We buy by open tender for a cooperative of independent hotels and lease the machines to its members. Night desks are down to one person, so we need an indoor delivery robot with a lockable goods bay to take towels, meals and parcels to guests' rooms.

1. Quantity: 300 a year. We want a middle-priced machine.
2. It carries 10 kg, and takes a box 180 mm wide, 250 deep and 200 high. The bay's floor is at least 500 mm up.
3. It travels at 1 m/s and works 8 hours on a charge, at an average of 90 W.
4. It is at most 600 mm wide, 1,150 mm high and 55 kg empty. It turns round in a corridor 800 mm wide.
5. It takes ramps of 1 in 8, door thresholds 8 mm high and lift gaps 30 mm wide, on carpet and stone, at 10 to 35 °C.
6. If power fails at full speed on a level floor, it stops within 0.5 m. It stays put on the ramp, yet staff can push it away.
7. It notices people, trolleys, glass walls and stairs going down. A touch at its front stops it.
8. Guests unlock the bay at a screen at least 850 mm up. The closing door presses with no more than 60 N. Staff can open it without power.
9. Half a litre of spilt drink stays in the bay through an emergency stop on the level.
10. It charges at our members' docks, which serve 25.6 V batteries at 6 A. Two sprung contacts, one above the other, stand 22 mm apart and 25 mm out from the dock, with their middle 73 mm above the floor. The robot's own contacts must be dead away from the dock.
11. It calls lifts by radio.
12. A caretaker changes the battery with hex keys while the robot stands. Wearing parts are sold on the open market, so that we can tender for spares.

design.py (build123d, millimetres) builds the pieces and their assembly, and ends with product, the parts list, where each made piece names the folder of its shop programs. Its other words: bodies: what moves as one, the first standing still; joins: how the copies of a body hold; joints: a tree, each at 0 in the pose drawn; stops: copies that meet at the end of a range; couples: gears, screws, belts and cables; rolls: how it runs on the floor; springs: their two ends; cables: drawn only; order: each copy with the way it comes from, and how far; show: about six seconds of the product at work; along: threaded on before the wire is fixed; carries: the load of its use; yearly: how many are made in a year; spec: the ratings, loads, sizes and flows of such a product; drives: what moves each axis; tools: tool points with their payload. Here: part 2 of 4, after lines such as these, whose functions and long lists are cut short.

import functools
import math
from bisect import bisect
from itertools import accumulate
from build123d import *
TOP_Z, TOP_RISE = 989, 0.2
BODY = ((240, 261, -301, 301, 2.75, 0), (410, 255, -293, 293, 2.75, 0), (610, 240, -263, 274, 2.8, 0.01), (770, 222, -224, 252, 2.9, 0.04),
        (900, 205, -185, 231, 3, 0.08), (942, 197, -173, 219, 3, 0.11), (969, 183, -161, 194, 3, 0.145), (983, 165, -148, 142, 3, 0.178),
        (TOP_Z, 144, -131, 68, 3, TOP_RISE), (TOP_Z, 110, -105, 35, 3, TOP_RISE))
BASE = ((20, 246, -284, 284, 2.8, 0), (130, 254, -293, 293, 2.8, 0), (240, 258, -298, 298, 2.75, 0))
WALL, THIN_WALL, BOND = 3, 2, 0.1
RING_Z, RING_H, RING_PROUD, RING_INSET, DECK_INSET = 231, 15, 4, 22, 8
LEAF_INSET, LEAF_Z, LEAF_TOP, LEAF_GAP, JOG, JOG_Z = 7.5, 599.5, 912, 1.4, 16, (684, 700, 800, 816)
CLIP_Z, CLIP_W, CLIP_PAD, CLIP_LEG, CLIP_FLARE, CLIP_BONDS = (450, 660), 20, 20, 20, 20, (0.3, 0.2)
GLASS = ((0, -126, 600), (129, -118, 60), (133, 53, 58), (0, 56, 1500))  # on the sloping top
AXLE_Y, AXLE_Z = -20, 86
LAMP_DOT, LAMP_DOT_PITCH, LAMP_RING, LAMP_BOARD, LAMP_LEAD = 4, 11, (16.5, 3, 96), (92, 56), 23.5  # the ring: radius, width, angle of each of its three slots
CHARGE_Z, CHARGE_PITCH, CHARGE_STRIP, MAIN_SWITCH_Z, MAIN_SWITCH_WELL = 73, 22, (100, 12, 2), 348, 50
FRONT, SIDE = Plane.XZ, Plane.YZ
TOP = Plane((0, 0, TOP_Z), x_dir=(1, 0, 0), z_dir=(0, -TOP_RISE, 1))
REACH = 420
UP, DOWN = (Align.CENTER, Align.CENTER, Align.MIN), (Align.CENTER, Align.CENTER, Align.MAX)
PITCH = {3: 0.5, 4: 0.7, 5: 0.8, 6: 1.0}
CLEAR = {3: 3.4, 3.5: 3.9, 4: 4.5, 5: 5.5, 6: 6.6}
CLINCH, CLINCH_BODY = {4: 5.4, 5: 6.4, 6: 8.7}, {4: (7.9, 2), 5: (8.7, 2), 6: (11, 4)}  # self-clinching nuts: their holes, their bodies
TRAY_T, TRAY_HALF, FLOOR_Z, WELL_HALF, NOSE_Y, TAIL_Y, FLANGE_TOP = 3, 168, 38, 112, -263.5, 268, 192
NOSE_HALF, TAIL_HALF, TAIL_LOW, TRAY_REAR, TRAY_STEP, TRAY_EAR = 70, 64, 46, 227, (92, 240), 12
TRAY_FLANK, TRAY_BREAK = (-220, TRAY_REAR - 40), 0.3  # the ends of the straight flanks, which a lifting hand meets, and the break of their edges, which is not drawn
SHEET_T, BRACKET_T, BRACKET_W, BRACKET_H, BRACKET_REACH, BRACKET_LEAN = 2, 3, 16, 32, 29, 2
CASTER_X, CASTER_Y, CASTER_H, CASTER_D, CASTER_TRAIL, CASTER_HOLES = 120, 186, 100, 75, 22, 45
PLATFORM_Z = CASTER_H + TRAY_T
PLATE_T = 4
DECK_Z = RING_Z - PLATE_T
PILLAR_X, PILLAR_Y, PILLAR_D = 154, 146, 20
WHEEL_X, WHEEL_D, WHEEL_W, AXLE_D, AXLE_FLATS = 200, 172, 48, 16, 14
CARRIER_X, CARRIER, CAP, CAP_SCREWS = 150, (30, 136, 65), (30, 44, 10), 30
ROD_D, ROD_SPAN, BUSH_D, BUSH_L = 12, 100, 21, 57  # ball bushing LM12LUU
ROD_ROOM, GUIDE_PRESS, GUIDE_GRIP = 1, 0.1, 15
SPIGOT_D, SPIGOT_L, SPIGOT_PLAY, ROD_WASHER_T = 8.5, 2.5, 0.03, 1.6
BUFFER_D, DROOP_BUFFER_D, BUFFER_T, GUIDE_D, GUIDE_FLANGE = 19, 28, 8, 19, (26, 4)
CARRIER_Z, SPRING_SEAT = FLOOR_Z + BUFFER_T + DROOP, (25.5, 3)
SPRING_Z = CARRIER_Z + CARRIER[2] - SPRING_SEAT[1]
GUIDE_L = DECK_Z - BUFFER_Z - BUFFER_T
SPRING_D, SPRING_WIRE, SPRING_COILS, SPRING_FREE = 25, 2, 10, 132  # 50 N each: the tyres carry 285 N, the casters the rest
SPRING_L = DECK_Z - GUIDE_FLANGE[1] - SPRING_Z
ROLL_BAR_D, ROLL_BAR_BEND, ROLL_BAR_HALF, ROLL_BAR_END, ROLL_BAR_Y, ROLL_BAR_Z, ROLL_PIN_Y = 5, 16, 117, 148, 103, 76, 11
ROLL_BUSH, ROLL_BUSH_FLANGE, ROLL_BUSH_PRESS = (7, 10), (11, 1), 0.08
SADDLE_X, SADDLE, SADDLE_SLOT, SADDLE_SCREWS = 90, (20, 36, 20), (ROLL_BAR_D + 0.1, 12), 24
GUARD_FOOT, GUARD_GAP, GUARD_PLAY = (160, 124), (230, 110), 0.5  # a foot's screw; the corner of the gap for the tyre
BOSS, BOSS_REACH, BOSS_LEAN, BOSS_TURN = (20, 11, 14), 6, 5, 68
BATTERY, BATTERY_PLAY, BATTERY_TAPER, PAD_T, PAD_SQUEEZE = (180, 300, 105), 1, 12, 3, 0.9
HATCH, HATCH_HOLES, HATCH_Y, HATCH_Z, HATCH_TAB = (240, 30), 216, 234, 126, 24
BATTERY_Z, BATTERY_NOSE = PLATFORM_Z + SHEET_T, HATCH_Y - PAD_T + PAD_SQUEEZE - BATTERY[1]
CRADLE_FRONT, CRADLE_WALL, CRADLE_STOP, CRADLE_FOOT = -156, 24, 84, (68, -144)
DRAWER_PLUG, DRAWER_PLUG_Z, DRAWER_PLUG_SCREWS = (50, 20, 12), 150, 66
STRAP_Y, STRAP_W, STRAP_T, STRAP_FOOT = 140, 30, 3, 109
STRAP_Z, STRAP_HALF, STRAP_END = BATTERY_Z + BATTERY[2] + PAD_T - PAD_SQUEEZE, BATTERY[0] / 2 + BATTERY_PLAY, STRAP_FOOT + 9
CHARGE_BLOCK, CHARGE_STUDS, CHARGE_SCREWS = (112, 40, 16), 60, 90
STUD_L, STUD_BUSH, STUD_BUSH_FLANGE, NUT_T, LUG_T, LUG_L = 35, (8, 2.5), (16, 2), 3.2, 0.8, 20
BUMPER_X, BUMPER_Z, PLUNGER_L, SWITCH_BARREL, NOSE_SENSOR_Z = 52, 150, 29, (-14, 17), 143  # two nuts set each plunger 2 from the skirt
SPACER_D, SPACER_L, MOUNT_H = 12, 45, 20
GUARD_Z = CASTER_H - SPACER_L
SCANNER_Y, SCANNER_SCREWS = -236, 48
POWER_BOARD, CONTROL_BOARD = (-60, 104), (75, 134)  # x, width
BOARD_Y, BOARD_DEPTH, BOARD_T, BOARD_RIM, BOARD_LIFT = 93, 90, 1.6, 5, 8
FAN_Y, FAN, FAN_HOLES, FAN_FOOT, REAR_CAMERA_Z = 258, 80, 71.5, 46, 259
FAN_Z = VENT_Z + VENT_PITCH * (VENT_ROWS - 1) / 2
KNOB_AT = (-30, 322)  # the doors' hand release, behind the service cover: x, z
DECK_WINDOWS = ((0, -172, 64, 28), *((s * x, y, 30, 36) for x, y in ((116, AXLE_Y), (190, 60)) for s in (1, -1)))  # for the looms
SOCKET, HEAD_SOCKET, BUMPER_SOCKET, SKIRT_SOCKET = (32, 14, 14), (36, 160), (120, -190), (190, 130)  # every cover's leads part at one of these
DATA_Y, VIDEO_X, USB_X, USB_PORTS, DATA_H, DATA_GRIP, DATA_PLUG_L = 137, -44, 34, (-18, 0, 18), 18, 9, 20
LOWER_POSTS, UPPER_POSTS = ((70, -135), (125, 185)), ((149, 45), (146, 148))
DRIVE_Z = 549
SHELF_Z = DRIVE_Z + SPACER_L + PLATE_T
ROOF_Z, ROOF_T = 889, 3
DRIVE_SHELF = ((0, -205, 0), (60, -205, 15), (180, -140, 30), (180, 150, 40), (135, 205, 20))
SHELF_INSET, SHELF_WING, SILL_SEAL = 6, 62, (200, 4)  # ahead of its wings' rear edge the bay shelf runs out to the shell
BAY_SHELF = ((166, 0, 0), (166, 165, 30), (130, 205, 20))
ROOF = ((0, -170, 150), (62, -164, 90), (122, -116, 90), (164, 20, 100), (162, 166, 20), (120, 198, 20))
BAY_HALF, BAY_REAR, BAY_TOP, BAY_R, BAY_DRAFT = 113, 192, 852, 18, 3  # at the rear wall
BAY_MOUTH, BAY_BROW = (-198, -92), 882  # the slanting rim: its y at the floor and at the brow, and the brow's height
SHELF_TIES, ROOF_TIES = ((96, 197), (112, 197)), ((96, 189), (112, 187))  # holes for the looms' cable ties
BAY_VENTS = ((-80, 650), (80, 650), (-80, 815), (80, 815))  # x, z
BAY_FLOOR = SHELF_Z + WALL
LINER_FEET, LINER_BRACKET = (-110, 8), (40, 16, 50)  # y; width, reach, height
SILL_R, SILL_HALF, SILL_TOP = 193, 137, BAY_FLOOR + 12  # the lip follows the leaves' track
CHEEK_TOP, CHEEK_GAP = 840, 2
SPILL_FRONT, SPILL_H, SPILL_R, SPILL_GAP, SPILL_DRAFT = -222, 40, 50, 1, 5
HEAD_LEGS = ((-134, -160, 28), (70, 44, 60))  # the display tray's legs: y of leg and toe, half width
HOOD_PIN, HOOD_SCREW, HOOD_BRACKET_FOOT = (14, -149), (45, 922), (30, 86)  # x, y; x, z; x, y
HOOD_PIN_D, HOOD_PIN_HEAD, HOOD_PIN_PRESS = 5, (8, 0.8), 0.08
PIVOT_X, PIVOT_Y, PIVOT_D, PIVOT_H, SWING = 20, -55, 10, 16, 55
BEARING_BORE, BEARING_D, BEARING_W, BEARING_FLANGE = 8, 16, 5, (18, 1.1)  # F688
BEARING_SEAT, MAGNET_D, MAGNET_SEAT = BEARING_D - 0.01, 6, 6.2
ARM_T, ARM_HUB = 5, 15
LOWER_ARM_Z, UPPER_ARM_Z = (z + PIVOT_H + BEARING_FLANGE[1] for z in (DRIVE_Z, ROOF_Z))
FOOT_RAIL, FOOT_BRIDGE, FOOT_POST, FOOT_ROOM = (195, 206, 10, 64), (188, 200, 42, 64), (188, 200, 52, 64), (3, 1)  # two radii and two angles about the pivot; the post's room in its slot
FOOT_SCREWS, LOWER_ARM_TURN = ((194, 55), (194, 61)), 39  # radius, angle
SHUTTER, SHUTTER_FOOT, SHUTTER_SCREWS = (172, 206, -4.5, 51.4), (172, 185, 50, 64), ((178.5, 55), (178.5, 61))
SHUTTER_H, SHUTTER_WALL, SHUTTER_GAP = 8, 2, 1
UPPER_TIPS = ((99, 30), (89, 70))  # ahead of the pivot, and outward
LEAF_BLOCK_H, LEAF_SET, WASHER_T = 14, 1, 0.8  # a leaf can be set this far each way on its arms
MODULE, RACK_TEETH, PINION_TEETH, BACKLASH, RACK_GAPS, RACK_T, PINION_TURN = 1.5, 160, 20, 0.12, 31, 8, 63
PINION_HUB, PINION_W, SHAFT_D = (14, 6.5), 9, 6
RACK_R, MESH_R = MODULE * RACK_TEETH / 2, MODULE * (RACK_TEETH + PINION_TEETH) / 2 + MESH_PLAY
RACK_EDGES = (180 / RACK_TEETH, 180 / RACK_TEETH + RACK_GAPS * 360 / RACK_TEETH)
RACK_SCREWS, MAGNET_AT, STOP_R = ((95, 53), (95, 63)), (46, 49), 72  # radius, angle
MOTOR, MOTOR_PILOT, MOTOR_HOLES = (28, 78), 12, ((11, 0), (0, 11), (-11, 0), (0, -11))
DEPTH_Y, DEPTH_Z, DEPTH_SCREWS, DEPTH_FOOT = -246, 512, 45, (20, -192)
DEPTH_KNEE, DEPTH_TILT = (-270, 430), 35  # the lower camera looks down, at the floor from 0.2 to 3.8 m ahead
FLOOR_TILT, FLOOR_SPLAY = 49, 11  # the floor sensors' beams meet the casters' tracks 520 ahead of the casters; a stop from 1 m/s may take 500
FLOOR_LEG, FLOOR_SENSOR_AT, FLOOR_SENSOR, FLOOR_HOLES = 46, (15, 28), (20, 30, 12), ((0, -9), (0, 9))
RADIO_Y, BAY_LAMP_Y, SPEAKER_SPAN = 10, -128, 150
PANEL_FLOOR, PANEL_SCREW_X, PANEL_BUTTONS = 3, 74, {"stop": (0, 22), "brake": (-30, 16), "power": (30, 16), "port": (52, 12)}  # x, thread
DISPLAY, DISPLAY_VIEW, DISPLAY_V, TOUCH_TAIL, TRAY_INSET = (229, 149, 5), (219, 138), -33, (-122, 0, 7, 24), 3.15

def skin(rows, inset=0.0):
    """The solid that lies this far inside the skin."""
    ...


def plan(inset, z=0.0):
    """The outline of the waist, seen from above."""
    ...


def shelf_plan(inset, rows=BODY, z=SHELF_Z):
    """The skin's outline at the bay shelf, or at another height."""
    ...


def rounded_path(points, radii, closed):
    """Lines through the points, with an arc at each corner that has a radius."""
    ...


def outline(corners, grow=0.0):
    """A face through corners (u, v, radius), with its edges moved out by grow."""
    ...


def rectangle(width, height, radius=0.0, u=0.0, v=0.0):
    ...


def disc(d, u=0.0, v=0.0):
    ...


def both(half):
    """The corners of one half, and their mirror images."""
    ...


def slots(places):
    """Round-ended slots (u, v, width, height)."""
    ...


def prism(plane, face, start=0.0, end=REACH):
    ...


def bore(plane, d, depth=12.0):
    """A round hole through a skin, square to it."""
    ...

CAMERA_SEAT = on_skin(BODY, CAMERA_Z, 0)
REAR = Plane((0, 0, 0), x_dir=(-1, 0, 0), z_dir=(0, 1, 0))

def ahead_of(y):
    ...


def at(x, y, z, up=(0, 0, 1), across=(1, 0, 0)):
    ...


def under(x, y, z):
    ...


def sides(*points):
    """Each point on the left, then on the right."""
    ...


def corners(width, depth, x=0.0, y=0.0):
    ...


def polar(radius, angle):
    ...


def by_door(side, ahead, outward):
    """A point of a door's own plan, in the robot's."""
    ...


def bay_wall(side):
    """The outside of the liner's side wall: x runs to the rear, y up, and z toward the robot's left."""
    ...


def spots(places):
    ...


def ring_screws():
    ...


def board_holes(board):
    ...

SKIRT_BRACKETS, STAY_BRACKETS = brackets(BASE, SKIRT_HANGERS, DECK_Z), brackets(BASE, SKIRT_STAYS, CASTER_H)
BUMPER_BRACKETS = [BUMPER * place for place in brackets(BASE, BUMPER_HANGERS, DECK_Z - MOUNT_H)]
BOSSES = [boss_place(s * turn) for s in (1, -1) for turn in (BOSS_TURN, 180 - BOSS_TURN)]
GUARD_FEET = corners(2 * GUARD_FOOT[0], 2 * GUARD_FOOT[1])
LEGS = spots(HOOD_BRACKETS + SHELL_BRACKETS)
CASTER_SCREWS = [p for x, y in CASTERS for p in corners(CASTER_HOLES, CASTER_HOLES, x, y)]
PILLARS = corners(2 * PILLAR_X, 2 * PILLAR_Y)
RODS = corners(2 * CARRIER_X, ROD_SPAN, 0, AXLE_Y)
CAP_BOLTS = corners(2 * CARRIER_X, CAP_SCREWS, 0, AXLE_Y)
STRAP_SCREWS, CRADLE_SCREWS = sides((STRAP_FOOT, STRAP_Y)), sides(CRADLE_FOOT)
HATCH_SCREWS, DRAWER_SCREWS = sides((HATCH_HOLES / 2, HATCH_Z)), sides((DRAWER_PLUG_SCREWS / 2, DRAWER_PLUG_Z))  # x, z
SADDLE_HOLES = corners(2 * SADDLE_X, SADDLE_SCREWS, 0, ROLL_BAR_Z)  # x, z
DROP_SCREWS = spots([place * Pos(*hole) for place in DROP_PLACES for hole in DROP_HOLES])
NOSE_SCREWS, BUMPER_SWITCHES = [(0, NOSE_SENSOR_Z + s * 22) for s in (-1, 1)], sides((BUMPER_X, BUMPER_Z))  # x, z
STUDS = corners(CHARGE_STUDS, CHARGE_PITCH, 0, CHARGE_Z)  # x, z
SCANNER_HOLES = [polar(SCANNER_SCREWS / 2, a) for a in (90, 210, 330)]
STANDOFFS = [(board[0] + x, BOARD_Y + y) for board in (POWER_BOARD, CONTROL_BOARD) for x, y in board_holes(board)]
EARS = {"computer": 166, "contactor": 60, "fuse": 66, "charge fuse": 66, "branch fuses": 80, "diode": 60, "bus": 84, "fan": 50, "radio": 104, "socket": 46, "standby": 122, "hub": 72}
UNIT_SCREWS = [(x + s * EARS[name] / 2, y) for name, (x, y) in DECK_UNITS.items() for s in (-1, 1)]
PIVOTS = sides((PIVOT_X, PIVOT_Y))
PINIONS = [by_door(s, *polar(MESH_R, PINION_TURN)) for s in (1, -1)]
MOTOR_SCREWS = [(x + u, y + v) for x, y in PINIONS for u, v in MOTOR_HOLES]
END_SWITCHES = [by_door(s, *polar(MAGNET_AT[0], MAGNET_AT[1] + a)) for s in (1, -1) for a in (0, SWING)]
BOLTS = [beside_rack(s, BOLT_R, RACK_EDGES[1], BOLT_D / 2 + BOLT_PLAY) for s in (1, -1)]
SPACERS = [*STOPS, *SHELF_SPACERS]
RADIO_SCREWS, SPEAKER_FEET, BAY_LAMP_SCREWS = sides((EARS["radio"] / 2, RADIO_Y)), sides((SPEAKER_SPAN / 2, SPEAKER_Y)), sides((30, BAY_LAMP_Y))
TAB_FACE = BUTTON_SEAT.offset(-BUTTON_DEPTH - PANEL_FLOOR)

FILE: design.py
BEHIND, AHEAD = (0, 1, 0), (0, -1, 0)
LOWER_TIPS = tuple(polar(*p) for p in FOOT_SCREWS)
HOOD_LEG_Y = HEAD_LEGS[1][0]
LINER_BRACKETS = [bay_wall(s) * at(y - BAY_REAR, SHELF_Z, s * (LINER_BRACKET[1] + BOND), (0, 1, 0), (s, 0, 0)) for s in (1, -1) for y in LINER_FEET]
# Sockets: button panel and hood on the roof plate; then the bumper's and the rear skirt's, left and right, under the deck
SOCKETS = [*(at(x, y, ROOF_Z) for x, y in sides(HEAD_SOCKET)), *(under(x, y, DECK_Z) for x, y in sides(BUMPER_SOCKET)), *(at(x, y, DECK_Z, (0, 0, -1), BEHIND) for x, y in sides(SKIRT_SOCKET))]
SOCKET_SCREWS = [place * Pos(s * EARS["socket"] / 2, 0, 3) for place in SOCKETS for s in (-1, 1)]
VIDEO_SEAT, USB_SEATS = Pos(VIDEO_X, DATA_Y, ROOF_Z + DATA_H), [Pos(USB_X + x, DATA_Y, ROOF_Z + DATA_H) for x in USB_PORTS]
DATA_SCREWS = [(x + s * EARS[name] / 2, DATA_Y) for name, x in (("socket", VIDEO_X), ("hub", USB_X)) for s in (-1, 1)]
DEPTH_SEATS = [Plane(place) for place in (at(0, DEPTH_Y, DEPTH_Z, AHEAD), at(0, *DEPTH_KNEE, AHEAD) * Rot(DEPTH_TILT, 0, 0) * Pos(0, -20), at(0, FAN_Y, REAR_CAMERA_Z, BEHIND))]
FLOOR_ROOT = Pos(DEPTH_SEATS[1].from_local_coords((0, -22))) * Rot(-90 - FLOOR_TILT, 0, 0)  # the camera bracket's last leg runs along its +y
FLOOR_SEATS = [FLOOR_ROOT * Pos(s * FLOOR_SENSOR_AT[0], FLOOR_SENSOR_AT[1], SHEET_T) * Rot(0, 0, -s * FLOOR_SPLAY) for s in (1, -1)]
FLOOR_SCREWS = [seat * under(x, y, -SHEET_T) for seat in FLOOR_SEATS for x, y in FLOOR_HOLES]


# ================================================================ Features
def holes(d, points, plane=Plane.XY, start=-1.0, end=20.0):
    return [prism(plane, disc(d, u, v), start, end) for u, v in points]


def tapped(d, depth, place):
    """A blind tapped hole that goes down from the place, drilled three pitches deeper."""
    return place * Solid.make_cylinder(d / 2, depth, Plane((0, 0, -depth))).fuse(Solid.make_cylinder((d - PITCH[d]) / 2, depth + 3 * PITCH[d], Plane((0, 0, -depth - 3 * PITCH[d]))))


def turned(*profile):
    """A round piece about z, from corners (radius, z) or (radius, z, fillet)."""
    return Solid.revolve(Plane.XZ * outline([(*p, 0)[:3] for p in profile]), 360, Axis.Z)


def block(width, depth, z0, z1, radius=0.0, x=0.0, y=0.0):
    return prism(Plane.XY, rectangle(width, depth, radius, x, y), z0, z1)


def folded(line, thickness):
    """The section of bent sheet: it lies on the left of the line, and its inside radius is its thickness."""
    points, near, far = [Vector(*p) for p in line], [], []
    for k, point in enumerate(points):
        a, b = (points[max(k, 1)] - points[max(k, 1) - 1]).normalized(), (points[min(k + 1, len(line) - 1)] - points[min(k, len(line) - 2)]).normalized()
        other, turn = point + Vector(-a.Y - b.Y, a.X + b.X) * (thickness / (1 + a.dot(b))), a.cross(b).Z
        inside, outside = (thickness, 2 * thickness) if abs(turn) > 1e-6 else (0, 0)
        near.append((point.X, point.Y, outside if turn > 0 else inside))
        far.append((other.X, other.Y, inside if turn > 0 else outside))
    return outline(near + far[::-1])


def teeth(count, first, last):
    """Involute teeth number first to last, from the middle of the gap before to that of the gap after; tooth 0 lies on +x."""
    pitch_r, edges = MODULE * count / 2, []
    base_r, root_r, tip_r = pitch_r * math.cos(math.radians(20)), pitch_r - 1.25 * MODULE, pitch_r + MODULE
    involute = lambda r: math.sqrt(max(r * r / base_r ** 2 - 1, 0)) - math.acos(min(base_r / r, 1))
    half = lambda r: math.degrees((math.pi * MODULE - 2 * BACKLASH) / 4 / pitch_r + involute(pitch_r) - involute(r))
    for k in range(first, last + 1):
        middle = 360 * k / count
        flank = lambda way: [polar(r, middle + way * half(r)) for r in (root_r, pitch_r, tip_r)]
        edges += [Edge.make_line(polar(root_r, middle - 180 / count), flank(-1)[0]), Edge.make_three_point_arc(*flank(-1)), Edge.make_line(flank(-1)[2], flank(1)[2]),
                  Edge.make_three_point_arc(*flank(1)[::-1]), Edge.make_line(flank(1)[0], polar(root_r, middle + 180 / count))]
    return edges


# ================================================================ Chassis
def make_chassis_tray():
    low, tail = FLOOR_Z - TRAY_T, TAIL_Y - TRAY_T
    section = folded([(NOSE_Y, FLANGE_TOP), (NOSE_Y, CASTER_H), (-WELL_HALF, CASTER_H), (-WELL_HALF, low), (WELL_HALF, low), (WELL_HALF, CASTER_H), (tail, CASTER_H), (tail, TAIL_LOW)], TRAY_T)
    ear = ((TRAY_HALF, TRAY_FLANK[1], 6), (TRAY_HALF + TRAY_EAR, TRAY_FLANK[1] + TRAY_EAR, 6), (TRAY_HALF + TRAY_EAR, TRAY_REAR, 16))
    step = ((TRAY_STEP[0], TRAY_REAR, 3), (*TRAY_STEP, 4), (TAIL_HALF, TRAY_STEP[1], 6))
    half = ((NOSE_HALF, -300, 0), (NOSE_HALF, -238, 6), (130, -238, 10), (TRAY_HALF, TRAY_FLANK[0], 10), *ear, *step, (TAIL_HALF, 300, 0))
    tab = folded([(TRAY_REAR - 5, CASTER_H), (HATCH_Y, CASTER_H), (HATCH_Y, HATCH_Z + HATCH_TAB / 2)], TRAY_T)
    with BuildPart() as tray:
        add(prism(SIDE, section, -REACH))
        add(prism(Plane.XY, outline(both(half))), mode=Mode.INTERSECT)
        add([prism(SIDE, tab, x - HATCH_TAB / 2, x + HATCH_TAB / 2) for x, _ in HATCH_SCREWS])
        platform = Plane.XY.offset(CASTER_H)
        add(holes(SPIGOT_D, RODS, Plane.XY.offset(low)), mode=Mode.SUBTRACT)
        add(holes(12, CAP_BOLTS, Plane.XY.offset(low)), mode=Mode.SUBTRACT)  # the axle caps' screws come out through these
        add(holes(CLINCH[6], CASTER_SCREWS, platform) + holes(CLINCH[5], STRAP_SCREWS + CRADLE_SCREWS, platform) + holes(CLEAR[6], PILLARS, platform) + holes(3, DROP_SCREWS, platform), mode=Mode.SUBTRACT)
        add(holes(CLEAR[4], GUARD_FEET, platform) + holes(CLINCH[4], spots(STAY_BRACKETS), platform), mode=Mode.SUBTRACT)
        add(holes(CLINCH[4], SADDLE_HOLES, REAR, WELL_HALF - 5, WELL_HALF + 1), mode=Mode.SUBTRACT)
        nose = (FRONT, -NOSE_Y - 5, -NOSE_Y + 1)
        add(holes(CLEAR[3], NOSE_SCREWS, *nose) + holes(10, [(0, NOSE_SENSOR_Z)], *nose) + holes(12.3, BUMPER_SWITCHES, *nose), mode=Mode.SUBTRACT)
        add(holes(CLINCH[5], HATCH_SCREWS, REAR, HATCH_Y - 5, HATCH_Y + 1), mode=Mode.SUBTRACT)
        back = (REAR, TAIL_Y - 5, TAIL_Y + 1)
        add(holes(STUD_BUSH[0] + 0.4, STUDS, *back) + holes(CLEAR[4], sides((CHARGE_SCREWS / 2, CHARGE_Z)), *back), mode=Mode.SUBTRACT)
    return tray.part


def make_battery_cradle():
    """Bridges the tray's well. The pack slides in between its walls, onto the plug in its stop, whose lip holds the nose down."""
    half, brow, top = STRAP_HALF, BATTERY_Z + BATTERY[2] - BATTERY_TAPER, BATTERY_Z + CRADLE_WALL
    stop = [(BATTERY_NOSE + 10, BATTERY_Z), (BATTERY_NOSE, BATTERY_Z), (BATTERY_NOSE, brow), (BATTERY_NOSE + BATTERY_TAPER, brow + BATTERY_TAPER)]
    edge, near, far = half - SHEET_T, STRAP_Y - STRAP_W / 2, STRAP_Y + STRAP_W / 2
    tongue = outline(both(((edge, 0, 0), (edge, near, 2), (STRAP_END, near, 4), (STRAP_END, far, 4), (edge, far, 2), (edge, TRAY_REAR, 8))))
    with BuildPart() as cradle:
        add(prism(REAR, folded([(half, top), (half, BATTERY_Z), (-half, BATTERY_Z), (-half, top)], SHEET_T), CRADLE_FRONT, WELL_HALF))
        add(prism(Plane.XY, tongue, PLATFORM_Z, BATTERY_Z))
        add(prism(Plane.XY, rectangle(CRADLE_STOP + 8, 200, 0, 0, BATTERY_NOSE + 2 * SHEET_T - 100)), mode=Mode.SUBTRACT)
        add(prism(SIDE, folded(stop, SHEET_T), -CRADLE_STOP / 2, CRADLE_STOP / 2))
        add(holes(CLEAR[5], STRAP_SCREWS + CRADLE_SCREWS, Plane.XY.offset(PLATFORM_Z)), mode=Mode.SUBTRACT)
        add([prism(FRONT, rectangle(DRAWER_PLUG[0] + 2, DRAWER_PLUG[1] + 2, 3, 0, DRAWER_PLUG_Z)), *holes(CLEAR[3], DRAWER_SCREWS, FRONT, 0, REACH)], mode=Mode.SUBTRACT)
    return cradle.part


def make_battery_hatch():
    """Bars the cradle, and presses the pack onto its plug through a pad."""
    with BuildPart() as hatch:
        with BuildSketch():
            RectangleRounded(*HATCH, 6)
            with Locations(*sides((HATCH_HOLES / 2, 0))):
                Circle(CLEAR[5] / 2, mode=Mode.SUBTRACT)
        extrude(amount=-TRAY_T)
    return hatch.part


def make_deck():
    drilled = {SPIGOT_D: RODS, CLEAR[6]: PILLARS, CLEAR[5]: sides(*LOWER_POSTS), CLEAR[4]: LEGS, CLEAR[3.5]: ring_screws(), CLEAR[3]: [(x, SCANNER_Y + y) for x, y in SCANNER_HOLES],
               4.2: STANDOFFS, 4: UNIT_SCREWS + spots(SKIRT_BRACKETS + BUMPER_BRACKETS + SOCKET_SCREWS[4:])}
    with BuildPart() as deck:
        with BuildSketch():
            add(plan(DECK_INSET))
            add(slots(DECK_WINDOWS), mode=Mode.SUBTRACT)
            add([disc(d, *p) for d, points in drilled.items() for p in points], mode=Mode.SUBTRACT)
        extrude(amount=PLATE_T, dir=(0, 0, 1))
    return deck.part


def stud_bar(d, length, thread, depth):
    """A round bar, tapped at both ends."""
    with BuildPart() as bar:
        Cylinder(d / 2, length, align=UP)
        chamfer(bar.edges().filter_by(GeomType.CIRCLE), 0.5)
        add([tapped(thread, depth, at(0, 0, length)), tapped(thread, depth, under(0, 0, 0))], mode=Mode.SUBTRACT)
    return bar.part


def make_pillar():
    return stud_bar(PILLAR_D, DECK_Z - PLATFORM_Z, 6, 15)


def make_spacer():
    return stud_bar(SPACER_D, SPACER_L, 4, 11)


def rod_end():
    """A guide rod's spigot and shoulder, as (radius, depth under its end)."""
    r = (SPIGOT_D - SPIGOT_PLAY) / 2
    return [(r - 0.5, 0), (r, 0.5), (r, SPIGOT_L), (ROD_D / 2 - 0.3, SPIGOT_L), (ROD_D / 2, SPIGOT_L + 0.3)]


def make_guide_rod():
    """Its spigots stand in reamed holes of tray and deck, which keep a pair of rods as far apart as the carrier's ball bushings."""
    low, high = -SPIGOT_L, DECK_Z - FLOOR_Z + SPIGOT_L
    with BuildPart() as bar:
        add(turned((0, low), *((r, low + depth) for r, depth in rod_end()), *((r, high - depth) for r, depth in reversed(rod_end())), (0, high)))
        add([tapped(6, 16, at(0, 0, high)), tapped(6, 16, under(0, 0, low))], mode=Mode.SUBTRACT)
    return bar.part


def make_wheel_carrier():
    """Runs on two rods in ball bushings, under the springs' seats; the slot takes the axle's flats. Its origin is on the axle."""
    seat, low, high = -AXLE_D / 2 + 0.5, CARRIER_Z - AXLE_Z, SPRING_Z - AXLE_Z
    rods = [(0, s * ROD_SPAN / 2) for s in (-1, 1)]
    with BuildPart() as carrier:
        with Locations((0, 0, low)):
            Box(*CARRIER, align=UP)
        add(block(CARRIER[0] + 2, CAP[1] + 2, low, seat), mode=Mode.SUBTRACT)
        add(block(CARRIER[0] + 2, AXLE_FLATS + 0.1, seat - 1, AXLE_D / 2), mode=Mode.SUBTRACT)
        with Locations(*rods):
            Hole((ROD_D + ROD_ROOM) / 2)
        add(holes(BUSH_D, rods, start=low, end=low + BUSH_L) + holes(SPRING_SEAT[0], rods, start=high, end=high + SPRING_SEAT[1]), mode=Mode.SUBTRACT)
        add(holes(ROLL_BUSH[0], [(ROLL_PIN_Y - AXLE_Y, ROLL_BAR_Z - AXLE_Z)], SIDE, -CARRIER[0], CARRIER[0]), mode=Mode.SUBTRACT)
        add([tapped(6, 17, under(0, s * CAP_SCREWS / 2, seat)) for s in (-1, 1)], mode=Mode.SUBTRACT)
    return carrier.part


def make_axle_cap():
    with BuildPart() as cap:
        Box(*CAP, align=DOWN)
        with Locations((0, -CAP_SCREWS / 2), (0, CAP_SCREWS / 2)):
            Hole(CLEAR[6] / 2)
    return cap.part


def make_anti_roll_bar():
    """A cranked torsion bar from carrier to carrier. It steadies the body, and is softer than one carrier's springs, so that either wheel alone follows the floor to full droop."""
    half = [(ROLL_BAR_END, 0), (ROLL_BAR_HALF, 0), (ROLL_BAR_HALF, ROLL_BAR_Y - ROLL_PIN_Y)]
    path = rounded_path([Vector(p) for p in (*half, *((-x, y) for x, y in reversed(half)))], [0, *[ROLL_BAR_BEND] * 4, 0], False)
    with BuildPart() as bar:
        with BuildSketch(SIDE.offset(ROLL_BAR_END)):
            Circle(ROLL_BAR_D / 2)
        sweep(path=path)
    return bar.part


def make_bar_saddle():
    """Holds the anti-roll bar to the well's wall; the slot lets it shift as its arms swing."""
    with BuildPart() as saddle:
        Box(*SADDLE, align=UP)
        Box(SADDLE[0], *SADDLE_SLOT, align=UP, mode=Mode.SUBTRACT)
        with Locations((0, -SADDLE_SCREWS / 2), (0, SADDLE_SCREWS / 2)):
            Hole(CLEAR[4] / 2)
    return saddle.part


def make_skirt_guard():
    """Runs round a tyre, close behind the rear skirt's lower edge, and leads a kick into the tray."""
    (x, y), (gap_x, gap_y) = GUARD_FOOT, GUARD_GAP
    half = ((gap_x, gap_y, 14), (x - 9, gap_y + 5, 6), (x - 9, y + 9, 6), (x + 100, y - 3, 0))
    with BuildPart() as guard:
        with BuildSketch():
            add(outline((*half, *((u, -v, r) for u, v, r in reversed(half)))))
            add(shelf_plan(WALL + GUARD_PLAY, BASE, GUARD_Z - TRAY_T), mode=Mode.INTERSECT)
            add([disc(CLEAR[4], *p) for p in GUARD_FEET[:2] + spots(BOSSES[:2])], mode=Mode.SUBTRACT)
        extrude(amount=TRAY_T, dir=(0, 0, -1))
    return guard.part


def make_skirt_boss():
    """Bonded inside the rear skirt; it stands on a guard."""
    (width, depth, height), lean = BOSS, BOSS[2] / 2 * math.tan(math.radians(BOSS_LEAN))
    with BuildPart() as boss:
        with BuildSketch(SIDE):
            Polygon((BOSS_REACH - depth, 0), (BOSS_REACH - lean, 0), (BOSS_REACH + lean, height), (BOSS_REACH - depth, height), align=None)
        extrude(amount=width / 2, both=True)
        Hole(2.8 / 2)
    return boss.part


def make_spring_guide():
    """Seats the spring under the deck, keeps it straight and backs the upper buffer."""
    bore_r, clear_r = (ROD_D - GUIDE_PRESS) / 2, (ROD_D + ROD_ROOM) / 2
    with BuildPart() as guide:
        add(turned((clear_r, -GUIDE_L), (GUIDE_D / 2 - 1, -GUIDE_L), (GUIDE_D / 2, 1 - GUIDE_L), (GUIDE_D / 2, -GUIDE_FLANGE[1]), (GUIDE_FLANGE[0] / 2, -GUIDE_FLANGE[1]),
                   (GUIDE_FLANGE[0] / 2, 0), (bore_r, 0), (bore_r, -GUIDE_GRIP), (clear_r, -GUIDE_GRIP)))
    return guide.part


def make_buffer(d=BUFFER_D):
    with BuildPart() as buffer:
        Cylinder(d / 2, BUFFER_T, align=UP)
        Hole(ROD_D / 2 - 0.2)
    return buffer.part


def make_droop_buffer():
    """Wider than the ball bushing, so that the carrier itself lands on it."""
    return make_buffer(DROOP_BUFFER_D)


def make_spring():
    with BuildPart() as spring:
        Cylinder(SPRING_D / 2, SPRING_L, align=UP)
        Hole(SPRING_D / 2 - SPRING_WIRE)
    return spring.part


def make_battery_strap():
    half, foot = STRAP_HALF, STRAP_END
    with BuildPart() as strap:
        add(prism(SIDE, folded([(-foot, BATTERY_Z), (-half, BATTERY_Z), (-half, STRAP_Z), (half, STRAP_Z), (half, BATTERY_Z), (foot, BATTERY_Z)], STRAP_T), -STRAP_W / 2, STRAP_W / 2))
        add(holes(CLEAR[5], [(0, -STRAP_FOOT), (0, STRAP_FOOT)], Plane.XY.offset(BATTERY_Z)), mode=Mode.SUBTRACT)
    return strap.part


def make_battery_pad():
    with BuildPart() as pad:
        Box(STRAP_W - 2, BATTERY[0] - 30, PAD_T, align=DOWN)
    return pad.part


def make_charging_block():
    """Insulates the two charging strips from the tray."""
    with BuildPart() as insulator:
        Box(*CHARGE_BLOCK, align=UP)
        add([block(CHARGE_BLOCK[0] + 2, CHARGE_STRIP[1] + 0.4, CHARGE_BLOCK[2] - 1, 30, y=s * CHARGE_PITCH / 2) for s in (-1, 1)], mode=Mode.SUBTRACT)
        add(holes(CLEAR[4], corners(CHARGE_STUDS, CHARGE_PITCH)) + holes(4, sides((CHARGE_SCREWS / 2, 0))), mode=Mode.SUBTRACT)
    return insulator.part


def make_charging_strip():
    with BuildPart() as strip:
        with BuildSketch():
            RectangleRounded(*CHARGE_STRIP[:2], 4)
            with Locations(*sides((CHARGE_STUDS / 2, 0))):
                Circle(2, mode=Mode.SUBTRACT)
        extrude(amount=-CHARGE_STRIP[2])
    return strip.part


def make_shell_bracket():
    lean = BRACKET_H * math.tan(math.radians(BRACKET_LEAN))
    with BuildPart() as bracket:
        add(prism(SIDE, folded([(-8, 0), (BRACKET_REACH, 0), (BRACKET_REACH - lean, BRACKET_H)], BRACKET_T), -BRACKET_W / 2, BRACKET_W / 2))
        add(holes(CLEAR[4], [(0, 0)]), mode=Mode.SUBTRACT)
    return bracket.part


def make_flank_clip():
    """Bonded inside the hood; as the hood comes down, its leg draws the flank against the band."""
    reach, drop = polar(CLIP_LEG, CLIP_FLARE)
    with BuildPart() as clip:
        add(prism(SIDE, folded([(CLIP_PAD / 2, 0), (-CLIP_PAD / 2, 0), (-CLIP_PAD / 2 - reach, -drop)], SHEET_T), -CLIP_W / 2, CLIP_W / 2))
    return clip.part


def make_fan_bracket():
    """Carries the fan, the main switch, the doors' release knob and the rear depth camera."""
    fan, switch, camera = (z - RING_Z for z in (FAN_Z, MAIN_SWITCH_Z, REAR_CAMERA_Z))
    drilled = {FAN - 4: [(0, fan)], CLEAR[4]: corners(FAN_HOLES, FAN_HOLES, 0, fan), 22.3: [(0, switch)], 12.3: [(KNOB_AT[0], KNOB_AT[1] - RING_Z)],
               14: [(0, camera)], CLEAR[3]: sides((DEPTH_SCREWS / 2, camera))}
    with BuildPart() as bracket:
        add(prism(SIDE, folded([(-FAN_FOOT - 9, 0), (0, 0), (0, fan + FAN / 2 + 6)], BRACKET_T), -FAN / 2 - 6, FAN / 2 + 6))
        add(holes(CLEAR[4], sides((EARS["fan"] / 2, -FAN_FOOT))), mode=Mode.SUBTRACT)
        add([hole for d, points in drilled.items() for hole in holes(d, points, FRONT)], mode=Mode.SUBTRACT)
    return bracket.part


def circuit_board(width, depth, screws):
    with BuildPart() as board:
        with BuildSketch():
            RectangleRounded(width, depth, 3)
            for screw_at in screws:
                add(disc(3.2, *screw_at), mode=Mode.SUBTRACT)
        extrude(amount=BOARD_T)
    return board.part


def make_power_board():
    return circuit_board(POWER_BOARD[1], BOARD_DEPTH, board_holes(POWER_BOARD))


def make_control_board():
    return circuit_board(CONTROL_BOARD[1], BOARD_DEPTH, board_holes(CONTROL_BOARD))


def make_lamp_board():
    return circuit_board(*LAMP_BOARD, [])

# ================================================================ Tower and bay
def post_section():
    """A 20 x 20 slotted aluminium profile."""
    slot = [(3, 10), (3, 8.2), (5.5, 8.2), (5.5, 6.7), (2.8, 4), (-2.8, 4), (-5.5, 6.7), (-5.5, 8.2), (-3, 8.2), (-3, 10), (-9.3, 10), (-10, 9.3)]
    return [tuple(round(c, 2) for c in tuple(Vector(u, v).rotate(Axis.Z, 90 * k))[:2]) for k in range(4) for u, v in slot]


def post(length):
    with BuildPart() as part:
        extrude(outline([(u, v, 0) for u, v in post_section()]), length)
        Hole((5 - PITCH[5]) / 2)
        add(holes(5, [(0, 0)], start=0, end=15) + holes(5, [(0, 0)], start=length - 15, end=length), mode=Mode.SUBTRACT)
    return part.part


def make_lower_post():
    return post(DRIVE_Z - PLATE_T - RING_Z)


def make_upper_post():
    return post(ROOF_Z - ROOF_T - SHELF_Z)


def make_drive_shelf():
    drilled = {CLEAR[5]: sides(*LOWER_POSTS), CLEAR[4]: SPACERS + PIVOTS + sides(*SHELF_TIES), CLEAR[3]: MOTOR_SCREWS, 4: sides(DEPTH_FOOT), 3: [(x, y + 9) for x, y in END_SWITCHES],
               MOTOR_PILOT + 0.2: PINIONS, 12.3: BOLTS}
    with BuildPart() as shelf:
        with BuildSketch():
            add(outline(both(DRIVE_SHELF[1:])))
            add(rectangle(220, 110, 20, 0, 90), mode=Mode.SUBTRACT)
            add([disc(d, *p) for d, points in drilled.items() for p in points], mode=Mode.SUBTRACT)
        extrude(amount=-PLATE_T)
    return shelf.part


def track(inner, outer, first, last, side=1):
    """A part of a ring about a door's pivot, between two radii and two angles."""
    near, far = ([by_door(side, *polar(r, a)) for a in (first, (first + last) / 2, last)] for r in (inner, outer))
    face = Face(Wire([Edge.make_three_point_arc(*near), Edge.make_line(near[2], far[2]), Edge.make_three_point_arc(*far[::-1]), Edge.make_line(far[0], near[0])]))
    return face if face.normal_at().Z > 0 else -face


def make_bay_shelf():
    """Runs out under the leaves to the door frame; the leaf feet come up through two slots behind the jambs."""
    (inner, outer, first, last), (room, spare) = FOOT_POST, FOOT_ROOM
    with BuildPart() as shelf:
        with BuildSketch():
            add(shelf_plan(SHELF_INSET) & ahead_of(SHELF_WING))
            add(outline(both(BAY_SHELF)))
            for side in (1, -1):
                slot = track(inner - room, outer + room, first - spare, last + SWING + spare, side)
                add(slot.fillet_2d(4, slot.vertices()), mode=Mode.SUBTRACT)
            add([disc(CLEAR[5], *p) for p in sides(*UPPER_POSTS)] + [disc(4, *p) for p in spots(LINER_BRACKETS)], mode=Mode.SUBTRACT)
        extrude(amount=PLATE_T, dir=(0, 0, -1))
        with Locations(*SPACERS):
            CounterSinkHole(CLEAR[4] / 2, 4.6, counter_sink_angle=90)
    return shelf.part


def make_roof_plate():
    """Carries the upper pivots, the head of the hood, radio and speakers; its two tabs take the button panel."""
    low, slope = ROOF_Z - ROOF_T, TAB_FACE.y_dir
    root, tip = TAB_FACE.origin + slope * ((low - TAB_FACE.origin.Z) / slope.Z), TAB_FACE.origin + slope * 10
    rear = ROOF[-1][1]
    tab = ((PANEL_SCREW_X + 12, rear, 4), (PANEL_SCREW_X + 12, 260, 0), (PANEL_SCREW_X - 12, 260, 0), (PANEL_SCREW_X - 12, rear, 4))
    drilled = {CLEAR[5]: sides(*UPPER_POSTS), CLEAR[4]: PIVOTS + SPEAKER_FEET + sides(*ROOF_TIES), 3: BAY_LAMP_SCREWS,
               CLINCH[4]: RADIO_SCREWS + spots(SOCKET_SCREWS[:4]) + DATA_SCREWS + sides(HOOD_PIN, HOOD_BRACKET_FOOT), 10: [(0, BAY_LAMP_Y)]}
    with BuildPart() as roof:
        add(prism(SIDE, folded([(-200, low), (root.Y, low), (tip.Y, tip.Z)], ROOF_T), -200, 200))
        add(prism(Plane.XY, outline(both((*ROOF, *tab))), low - 1, low + 80), mode=Mode.INTERSECT)
        add([hole for d, points in drilled.items() for hole in holes(d, points, Plane.XY.offset(low))], mode=Mode.SUBTRACT)
        add(holes(CLINCH[4], sides((PANEL_SCREW_X, 0)), TAB_FACE, -5, 1), mode=Mode.SUBTRACT)
    return roof.part


def bay_plug(grow):
    """The bay's room, grown all round. Its floor is level; sides and ceiling have draft."""
    front, rear, slope, wires = BAY_MOUTH[0] - 60, BAY_REAR + grow, math.tan(math.radians(BAY_DRAFT)), []
    for y in (front, rear):
        spread, low = (BAY_REAR - y) * slope, BAY_FLOOR - grow
        high = BAY_TOP + grow + 2 * spread
        wires.append((FRONT.offset(-y) * rectangle(2 * (BAY_HALF + grow + spread), high - low, BAY_R + grow, 0, (high + low) / 2)).outer_wire())
    plug = Solid.make_loft(wires, ruled=True)
    return plug.fillet(BAY_R - 6 + grow, plug.faces().sort_by(Axis.Y)[-1].edges())


BAY_RIM = Plane((0, BAY_MOUTH[0], BAY_FLOOR), x_dir=(1, 0, 0), z_dir=(0, BAY_FLOOR - BAY_BROW, BAY_MOUTH[1] - BAY_MOUTH[0]))


def make_bay_liner():
    with BuildPart() as liner:
        add(bay_plug(WALL))
        add(prism(BAY_RIM, rectangle(900, 900)), mode=Mode.SUBTRACT)
        add(bay_plug(0), mode=Mode.SUBTRACT)
        add(holes(6, BAY_VENTS, REAR, BAY_REAR - 1, BAY_REAR + 5), mode=Mode.SUBTRACT)
    return liner.part


def make_liner_bracket():
    width, reach, height = LINER_BRACKET
    with BuildPart() as bracket:
        add(prism(SIDE, folded([(-9, 0), (reach, 0), (reach, height)], SHEET_T), -width / 2, width / 2))
        add(holes(CLEAR[4], [(0, 0)]), mode=Mode.SUBTRACT)
    return bracket.part


def make_bay_sill():
    """Carries the liner's floor on to the leaves and ends it in a lip, which holds what splashes past the spill tray."""
    within = lambda radius, top: prism(Plane.XY, slots([(0, PIVOT_Y, 2 * (PIVOT_X + radius), 2 * radius)])[0], SHELF_Z, top)
    with BuildPart() as sill:
        add(within(SILL_R, SILL_TOP))
        add(prism(BAY_RIM, rectangle(2 * SILL_HALF, 200), BOND), mode=Mode.INTERSECT)
        add(bay_plug(0) & within(SILL_R - WALL, SILL_TOP + 1), mode=Mode.SUBTRACT)
    return sill.part


def spill_plug(inset, height):
    """The spill tray's outside, less an inset; at its rim it follows the liner's walls."""
    rear, wires = BAY_REAR - SPILL_GAP, []
    spread = (rear - SPILL_FRONT) * math.tan(math.radians(BAY_DRAFT))
    rim = both(((BAY_HALF - SPILL_GAP + spread, SPILL_FRONT, SPILL_R), (BAY_HALF - SPILL_GAP, rear, BAY_R + 6)))
    for z in (inset, height):
        wires.append((Pos(0, 0, z) * outline(rim, (z - SPILL_H) * math.tan(math.radians(SPILL_DRAFT)) - inset)).outer_wire())
    plug = Solid.make_loft(wires, ruled=True)
    return plug.fillet(BAY_R - inset, plug.faces().sort_by(Axis.Z)[0].edges())


def make_spill_tray():
    """The goods stand in it. It keeps 0.6 litre of spilt drink through a full stop, and lifts out through the door to be emptied."""
    with BuildPart() as tray:
        add(spill_plug(0, SPILL_H))
        add(spill_plug(THIN_WALL, SPILL_H + 1), mode=Mode.SUBTRACT)
    return tray.part


def make_leaf_cheek():
    """A rib inside each leaf, which closes the bay's side from the shut leaf to the liner's rim."""
    face = bay_wall(1).offset(THIN_WALL)
    rim = lambda z: BAY_MOUTH[0] + (z - BAY_FLOOR) * (BAY_MOUTH[1] - BAY_MOUTH[0]) / (BAY_BROW - BAY_FLOOR) - BAY_REAR - CHEEK_GAP
    low = SILL_TOP + CHEEK_GAP
    blank = outline(((rim(low), low, 0), (rim(CHEEK_TOP), CHEEK_TOP, 4), (rim(low) - 60, CHEEK_TOP, 0), (rim(low) - 60, low, 0)))
    with BuildPart() as cheek:
        extrude(face.to_local_coords(((face * blank) & skin(BODY, LEAF_INSET + WALL + BOND)).face()), THIN_WALL, dir=(0, 0, 1))
    return cheek.part


def make_camera_bracket():
    top, heel, toe = DRIVE_Z - PLATE_T, FLOOR_ROOT.position, (FLOOR_ROOT * Pos(0, FLOOR_LEG)).position
    with BuildPart() as bracket:
        add(prism(SIDE, folded([(DEPTH_FOOT[1] + 9, top), (DEPTH_Y, top), (DEPTH_Y, DEPTH_Z - 40), DEPTH_KNEE, (heel.Y, heel.Z), (toe.Y, toe.Z)], SHEET_T), -32, 32))
        add(holes(CLEAR[4], sides(DEPTH_FOOT), Plane.XY.offset(top - 5)), mode=Mode.SUBTRACT)
        for seat in DEPTH_SEATS[:2]:
            add(holes(CLEAR[3], sides((DEPTH_SCREWS / 2, 0)), seat, -5, 1) + holes(14, [(0, 0)], seat, -5, 1), mode=Mode.SUBTRACT)
        add([bore(Plane(place), CLEAR[3], 4) for place in FLOOR_SCREWS], mode=Mode.SUBTRACT)
    return bracket.part


def make_display_tray():
    """Bonded under the hood: the glass lies on it, the display hangs under it, its front toe drops over two pins, and its rear leg is screwed to the hood bracket."""
    face = TOP.offset(-TRAY_INSET)
    on_top = lambda y: (y, face.origin.Z + (y - face.origin.Y) * TOP_RISE)
    (front, front_toe, front_half), (rear, rear_toe, rear_half) = HEAD_LEGS
    camera_lead = CAMERA_SEAT.origin + CAMERA_SEAT.z_dir * ((front + BRACKET_T / 2 - CAMERA_SEAT.origin.Y) / CAMERA_SEAT.z_dir.Y)
    with BuildPart() as tray:
        add(prism(face, outline(both(GLASS), 6), -BRACKET_T, 0))
        add(prism(SIDE, folded([on_top(front + 20), on_top(front), (front, ROOF_Z + BRACKET_T), (front_toe, ROOF_Z + BRACKET_T)], BRACKET_T), -front_half, front_half))
        add(prism(SIDE, folded([(rear_toe, ROOF_Z), (rear, ROOF_Z), on_top(rear), on_top(rear - 20)], BRACKET_T), -rear_half, rear_half))
        add([prism(face, opening, -BRACKET_T - 1, 1) for opening in (rectangle(*DISPLAY_VIEW, 14, 0, DISPLAY_V), *slots([TOUCH_TAIL]))], mode=Mode.SUBTRACT)
        add(holes(16, [(0, camera_lead.Z)], FRONT, -front - 5, -front + 1) + holes(CLEAR[HOOD_PIN_D], sides(HOOD_PIN), Plane.XY.offset(ROOF_Z), end=5), mode=Mode.SUBTRACT)
        add(holes(CLINCH[4], sides(HOOD_SCREW), REAR, rear - 5, rear + 1), mode=Mode.SUBTRACT)
    return tray.part


def make_hood_bracket():
    """Stands on the roof plate. Its screws face the button panel's window, so the hood comes off with the doors shut."""
    (half, z), (x, y) = HOOD_SCREW, HOOD_BRACKET_FOOT
    with BuildPart() as bracket:
        add(prism(SIDE, folded([(0, z - ROOF_Z + 9), (0, 0), (y - HOOD_LEG_Y + 9, 0)], BRACKET_T), -half - 10, half + 10))
        add(holes(CLEAR[4], sides((x, y - HOOD_LEG_Y))) + holes(CLEAR[4] + 0.3, sides((half, z - ROOF_Z)), REAR), mode=Mode.SUBTRACT)
    return bracket.part


# ================================================================ Door drive
def door_arm(tips, more_holes, turn=0):
    """Its +x points ahead from the pivot, its +y outward; its blade is swung outward by turn."""
    (x0, y0, _), (x1, y1, _) = (Vector(tip).rotate(Axis.Z, -turn) for tip in tips)
    with BuildPart() as arm:
        with BuildSketch():
            add(outline(((-ARM_HUB, -ARM_HUB - 2, 13), (x0 + 9.5, y0 - 8, 6), (x1 + 5.5, y1 + 12.5, 6), (-ARM_HUB, ARM_HUB - 3, 13))), rotation=turn)
            Circle(BEARING_SEAT / 2, mode=Mode.SUBTRACT)
            add([disc(3.5 + 2 * LEAF_SET, *p) for p in tips] + more_holes, mode=Mode.SUBTRACT)
        extrude(amount=ARM_T)
    return arm.part


def make_lower_arm():
    return door_arm(LOWER_TIPS, [disc(4, *polar(*p)) for p in RACK_SCREWS] + [disc(CLEAR[3.5], *polar(*p)) for p in SHUTTER_SCREWS], LOWER_ARM_TURN)


def make_upper_arm():
    return door_arm(UPPER_TIPS, [])


def rack_blank():
    """The sector before hobbing, with a hub that centres it on the bearing's flange."""
    ends = [polar(RACK_R + MODULE, a) for a in (RACK_EDGES[0], sum(RACK_EDGES) / 2, RACK_EDGES[1])]
    sector = Face(Wire([Edge.make_line((0, 0), ends[0]), Edge.make_three_point_arc(*ends), Edge.make_line(ends[2], (0, 0))]))
    blank = (sector + disc(2 * ARM_HUB)).clean().face()
    return blank.fillet_2d(6, [v for v in blank.vertices() if abs(math.hypot(v.X, v.Y) - ARM_HUB) < 0.01 and v.Y > 0.1])


def make_door_rack():
    edges = teeth(RACK_TEETH, 0, RACK_GAPS + 1)
    toothed = Face(Wire([*edges, Edge.make_line(edges[-1] @ 1, (-60, 60)), Edge.make_line((-60, 60), (-60, -60)), Edge.make_line((-60, -60), edges[0] @ 0)]))
    with BuildPart() as rack:
        with BuildSketch():
            add((rack_blank() & toothed).face())
            Circle(BEARING_FLANGE[0] / 2 + 0.05, mode=Mode.SUBTRACT)
            add([disc(MAGNET_SEAT, *polar(*MAGNET_AT)), *(disc(CLEAR[4], *polar(*p)) for p in RACK_SCREWS)], mode=Mode.SUBTRACT)
        extrude(amount=RACK_T)
    return rack.part


def make_pinion():
    with BuildPart() as pinion:
        Cylinder(PINION_HUB[0] / 2, PINION_HUB[1], align=UP)
        add(prism(Plane.XY, Face(Wire(teeth(PINION_TEETH, 0, PINION_TEETH - 1))), PINION_HUB[1], PINION_HUB[1] + PINION_W))
        Hole(SHAFT_D / 2)
        add(holes(3, [(0, PINION_HUB[1] / 2)], SIDE, 0, 10), mode=Mode.SUBTRACT)
    return pinion.part


def make_pivot_post():
    top = PIVOT_H + BEARING_W - 0.2
    with BuildPart() as pivot:
        add(turned((2, 0), (PIVOT_D / 2, 0), (PIVOT_D / 2, PIVOT_H), (BEARING_BORE / 2, PIVOT_H), (BEARING_BORE / 2, top - 0.4), (BEARING_BORE / 2 - 0.4, top), (2, top)))
    return pivot.part


@functools.cache
def make_left_leaf_foot():
    """A rail that is bonded along the leaf's lower edge, and a post behind the jamb that stands on the lower arm."""
    arm = LOWER_ARM_Z + ARM_T
    with BuildPart() as foot:
        add(prism(Plane.XY, track(*FOOT_RAIL), LEAF_Z, SILL_TOP))
        add(skin(BODY, LEAF_INSET + WALL + BOND), mode=Mode.INTERSECT)
        add(prism(Plane.XY, track(*FOOT_BRIDGE), LEAF_Z, SILL_TOP))
        add(prism(Plane.XY, track(*FOOT_POST), arm, SILL_TOP))
        add(holes(2.8, [by_door(1, *p) for p in LOWER_TIPS], Plane.XY.offset(arm), end=LEAF_BLOCK_H), mode=Mode.SUBTRACT)
    return foot.part


@functools.cache
def make_left_leaf_head():
    """Bonded to the leaf; it hangs under the upper arm."""
    (x0, y0), (x1, y1) = (by_door(1, *p) for p in UPPER_TIPS)
    with BuildPart() as head:
        add(prism(Plane.XY, outline(((x0 - 9, y0 + 5, 4), (x1 + 8, y1 + 8, 4), (x1 + 8, y1 - 40, 0), (x0 - 9, y0 - 40, 0))), UPPER_ARM_Z - LEAF_BLOCK_H, UPPER_ARM_Z))
        add(skin(BODY, LEAF_INSET + WALL + BOND), mode=Mode.INTERSECT)
        add(holes(2.8, [(x0, y0), (x1, y1)], Plane.XY.offset(UPPER_ARM_Z), -20, 20), mode=Mode.SUBTRACT)
    return head.part


@functools.cache
def make_left_shutter():
    """A trough that follows the leaf's post close under the bay shelf, and shuts the slot behind it as the door opens."""
    (inner, outer, first, last), arm, top = SHUTTER, LOWER_ARM_Z + ARM_T, SHELF_Z - PLATE_T - SHUTTER_GAP
    end = math.degrees(SHUTTER_WALL / inner)
    with BuildPart() as shutter:
        add(prism(Plane.XY, track(*SHUTTER), top - SHUTTER_H, top))
        add(prism(Plane.XY, track(inner + SHUTTER_WALL, outer - SHUTTER_WALL, first + end, last - end), top - SHUTTER_H + SHUTTER_WALL, top), mode=Mode.SUBTRACT)
        add(prism(Plane.XY, track(*SHUTTER_FOOT), arm, top))
        add(holes(2.8, [by_door(1, *polar(*p)) for p in SHUTTER_SCREWS], Plane.XY.offset(arm), end=LEAF_BLOCK_H), mode=Mode.SUBTRACT)
    return shutter.part


def make_right_shutter():
    return mirror(make_left_shutter(), Plane.YZ)


def make_right_leaf_foot():
    return mirror(make_left_leaf_foot(), Plane.YZ)


def make_right_leaf_head():
    return mirror(make_left_leaf_head(), Plane.YZ)


def unit(*solids, less=()):
    with BuildPart() as part:
        add(list(solids))
        if less:
            add(list(less), mode=Mode.SUBTRACT)
    return part.part


def rod(d, z0, z1, x=0.0, y=0.0):
    return prism(Plane.XY, disc(d, x, y), z0, z1)


def hexagon(flats, z0, z1):
    return prism(Plane.XY, outline([(*polar(flats / math.sqrt(3), a), 0) for a in range(0, 360, 60)]), z0, z1)


def ring(inside, outside, z0, z1):
    return turned((inside / 2, z0), (outside / 2, z0), (outside / 2, z1), (inside / 2, z1))


@functools.cache
def screw(kind, d, length):
    shank = ((0, -length), (0.38 * d, -length), (d / 2, 0.12 * d - length))
    if kind == "button":  # ISO 7380
        r, h = {3: (2.85, 1.65), 4: (3.8, 2.2), 5: (4.75, 2.75), 6: (5.25, 3.3)}[d]
        return unit(turned(*shank, (d / 2, 0), (r, 0), (r, 0.2 * h), (0.75 * r, 0.72 * h), (0.42 * d, h), (0, h)), less=[hexagon(0.62 * d, 0.35 * h, h)])
    if kind == "cap":  # ISO 4762
        r = {4: 3.5, 6: 5}[d]
        return unit(turned(*shank, (d / 2, 0), (r, 0), (r, 0.9 * d), (0.9 * r, d), (0, d)), less=[hexagon(d - 1, 0.45 * d, d)])
    if kind == "sunk":  # ISO 10642
        return unit(turned(*shank, (d / 2, -0.62 * d), (1.12 * d, 0), (0, 0)), less=[hexagon(2.5, -1.8, 0)])
    if kind == "set":  # ISO 4026
        return unit(turned(*shank, (d / 2, 0), (0, 0)), less=[hexagon(d / 2, -d / 2, 0)])
    return unit(turned((0, -length), (0.35, -length), (d / 2, 2.8 - length), (d / 2, 0), (3.3, 0), (3.3, 1.7), (2.25, 2.9), (0, 2.9)), less=[block(3.4, 0.8, 1.4, 3), block(0.8, 3.4, 1.4, 3)])


HUB_STUB = CARRIER_X - CARRIER[0] / 2 - WHEEL_X - 2, CARRIER_X + CARRIER[0] / 2 - WHEEL_X


def make_hub_stator():
    """The axle with its flats and lead bore, the wound stack and the driver board; +z points outboard. All are one solid"""
    axle = turned((4, HUB_STUB[0]), (AXLE_D / 2, HUB_STUB[0]), (AXLE_D / 2, HUB_STUB[1]), (10, HUB_STUB[1]), (10, -25), (8.5, -25), (8.5, -15), (11, -15), (11, 7), (41, 7), (41, -16), (55, -16),
                  (55, -14), (58.5, -14), (58.5, 14), (55, 14), (55, 16), (41, 16), (41, 11), (11, 11), (11, 15), (8.5, 15), (8.5, 24.5), (0, 24.5), (0, -8), (4, -8))
    return unit(axle, ring(22, 66, 12.4, 14), less=[block(4, 30, HUB_STUB[0], HUB_STUB[1], x=s * (AXLE_FLATS / 2 + 2)) for s in (-1, 1)])


def make_hub_brake():
    """Coil, springs and armature as one solid, drawn released, 0.2 off the disc in the drum"""
    return unit(turned((11, -13), (24, -13), (24, -15.8), (40, -15.8), (40, 7), (11, 7)))


def make_hub_rotor():
    """The drum with its magnet ring and both covers."""
    return unit(turned((17.55, -25), (26, -25), (28, -23), (70, -23), (70, 23), (28, 23), (24, 27), (0, 27), (0, 25.1), (17.55, 25.1), (17.55, 15), (23, 15), (23, 19), (63, 19), (63, 14), (59, 14),
                       (59, -14), (63, -14), (63, -19), (23, -19), (23, -15), (17.55, -15)))


def make_hub_tyre():
    return unit(turned((70, -WHEEL_W / 2), (WHEEL_D / 2, -WHEEL_W / 2, 9), (WHEEL_D / 2, WHEEL_W / 2, 9), (70, WHEEL_W / 2)))


def make_caster_plate():
    return unit(block(60, 60, CASTER_H - 3, CASTER_H, 6), turned((0, 80), (10, 80), (10, 83.9), (6, 83.9), (6, 90), (24, 90), (24, CASTER_H - 3), (0, CASTER_H - 3)),
                less=holes(CLEAR[6], corners(CASTER_HOLES, CASTER_HOLES), Plane.XY.offset(CASTER_H - 4)))


def make_caster_fork():
    hub = CASTER_D / 2
    cheek = outline(((-17, 85, 0), (CASTER_TRAIL - 6, hub - 11, 9), (CASTER_TRAIL + 13, hub - 6, 9), (17, 85, 0)))
    return unit(ring(12.1, 49, 84, 89.9), prism(SIDE, cheek, 13, 15.5), prism(SIDE, cheek, -15.5, -13), prism(SIDE, disc(8, CASTER_TRAIL, hub), -17, 17))


def make_caster_wheel():
    return unit(turned((4.05, -12.8), (11, -12.8), (13, -8), (26, -8), (28, -12), (CASTER_D / 2, -12, 6), (CASTER_D / 2, 12, 6), (28, 12), (26, 8), (13, 8), (11, 12.8), (4.05, 12.8)))


def make_battery():
    """Its tapered nose, at y = 0, leads it in and holds its socket; the handle at its tail keeps it from going in the wrong way round."""
    (width, length, height), taper, plug_z = BATTERY, BATTERY_TAPER, DRAWER_PLUG_Z - BATTERY_Z
    flank = outline(((6, 0, 3), (length, 0, 3), (length, height, 3), (taper, height, 3), (0, height - taper, 3), (0, 6, 3)))
    case = prism(SIDE, flank, -width, width) & prism(Plane.XY, outline(both(((width / 2 - taper, -1, 0), (width / 2, 2 * taper, 8), (width / 2, length + 1, 6)))), -1, height + 1)
    handle = block(120, 56, 62, 76, 12, 0, length) - block(100, 40, 60, 78, 4, 0, length)
    socket = [prism(REAR, rectangle(DRAWER_PLUG[0] + 0.6, DRAWER_PLUG[1] + 0.6, 3, 0, plug_z), -1, DRAWER_PLUG[2]), prism(REAR, rectangle(DRAWER_PLUG_SCREWS + 14, 28, 4, 0, plug_z), -1, 2.5)]
    return unit(case, handle, less=socket)


def make_battery_plug():
    """Its flange lies on the cradle's stop at z = 0; its tapered nose finds the pack's socket."""
    nose = block(*DRAWER_PLUG[:2], 0, SHEET_T + DRAWER_PLUG[2], 3)
    return unit(block(DRAWER_PLUG_SCREWS + 12, 26, -16, 0, 3), nose.chamfer(2.5, None, nose.faces().sort_by(Axis.Z)[-1].edges()), less=holes(3, sides((DRAWER_PLUG_SCREWS / 2, 0)), start=-8, end=0))


def make_cover_socket(size=SOCKET):
    """A rib in its mouth keys the plug, and a lug on its side takes the latch."""
    width, depth, height = size
    return unit(eared("socket", *size, block(8, 1.2, 9, 11, y=depth / 2 + 0.5)), less=[block(width - 4, depth - 4, 6, height, 1) - block(2, 4, 6, height, x=width / 4, y=depth / 2 - 2)])


def make_cover_plug(size=SOCKET):
    width, depth, height = size
    latch = [block(8, 3, 2 * height - 4, 2 * height, y=depth / 2 + 0.9), block(8, 1.2, 6, 2 * height, y=depth / 2 + 1.8),
             prism(SIDE, outline(((depth / 2 + 1.3, 6, 0), (depth / 2 + 1.3, 8.9, 0), (depth / 2 + 0.5, 8.9, 0), (depth / 2 + 0.5, 8.2, 0))), -4, 4)]
    return unit(block(width - 4.2, depth - 4.2, 6, height, 1), block(width, depth, height, 2 * height, 3), *latch, less=[block(2.4, 4.4, 6, height, x=width / 4, y=depth / 2 - 2)])


def data_mouth(kind, x=0.0):
    """The mouth of an HDMI or USB socket, less the spring that catches in the plug's shell. Tongue and bevels are left out"""
    mouth, shell = kind
    return block(*mouth, DATA_H - DATA_GRIP, DATA_H, x=x) - block(2, 2, DATA_H - 5, DATA_H - 3.5, x=x, y=shell[1] / 2 + 0.6)


def data_plug(kind):
    width, depth = kind[1]
    return unit(block(width, depth, -DATA_GRIP, 0), block(width + 4, depth + 4, 0, DATA_PLUG_L, 2), less=[block(2.5, 2, -5.1, -3.1, y=depth / 2 + 0.5)])


def eared(name, width, depth, height, *more):
    """A case on a mounting strip with two holes."""
    return unit(block(width, depth, 0, height, 3), block(EARS[name] + 12, 16, 0, 3, 3), *more, less=holes(CLEAR[4], sides((EARS[name] / 2, 0))))
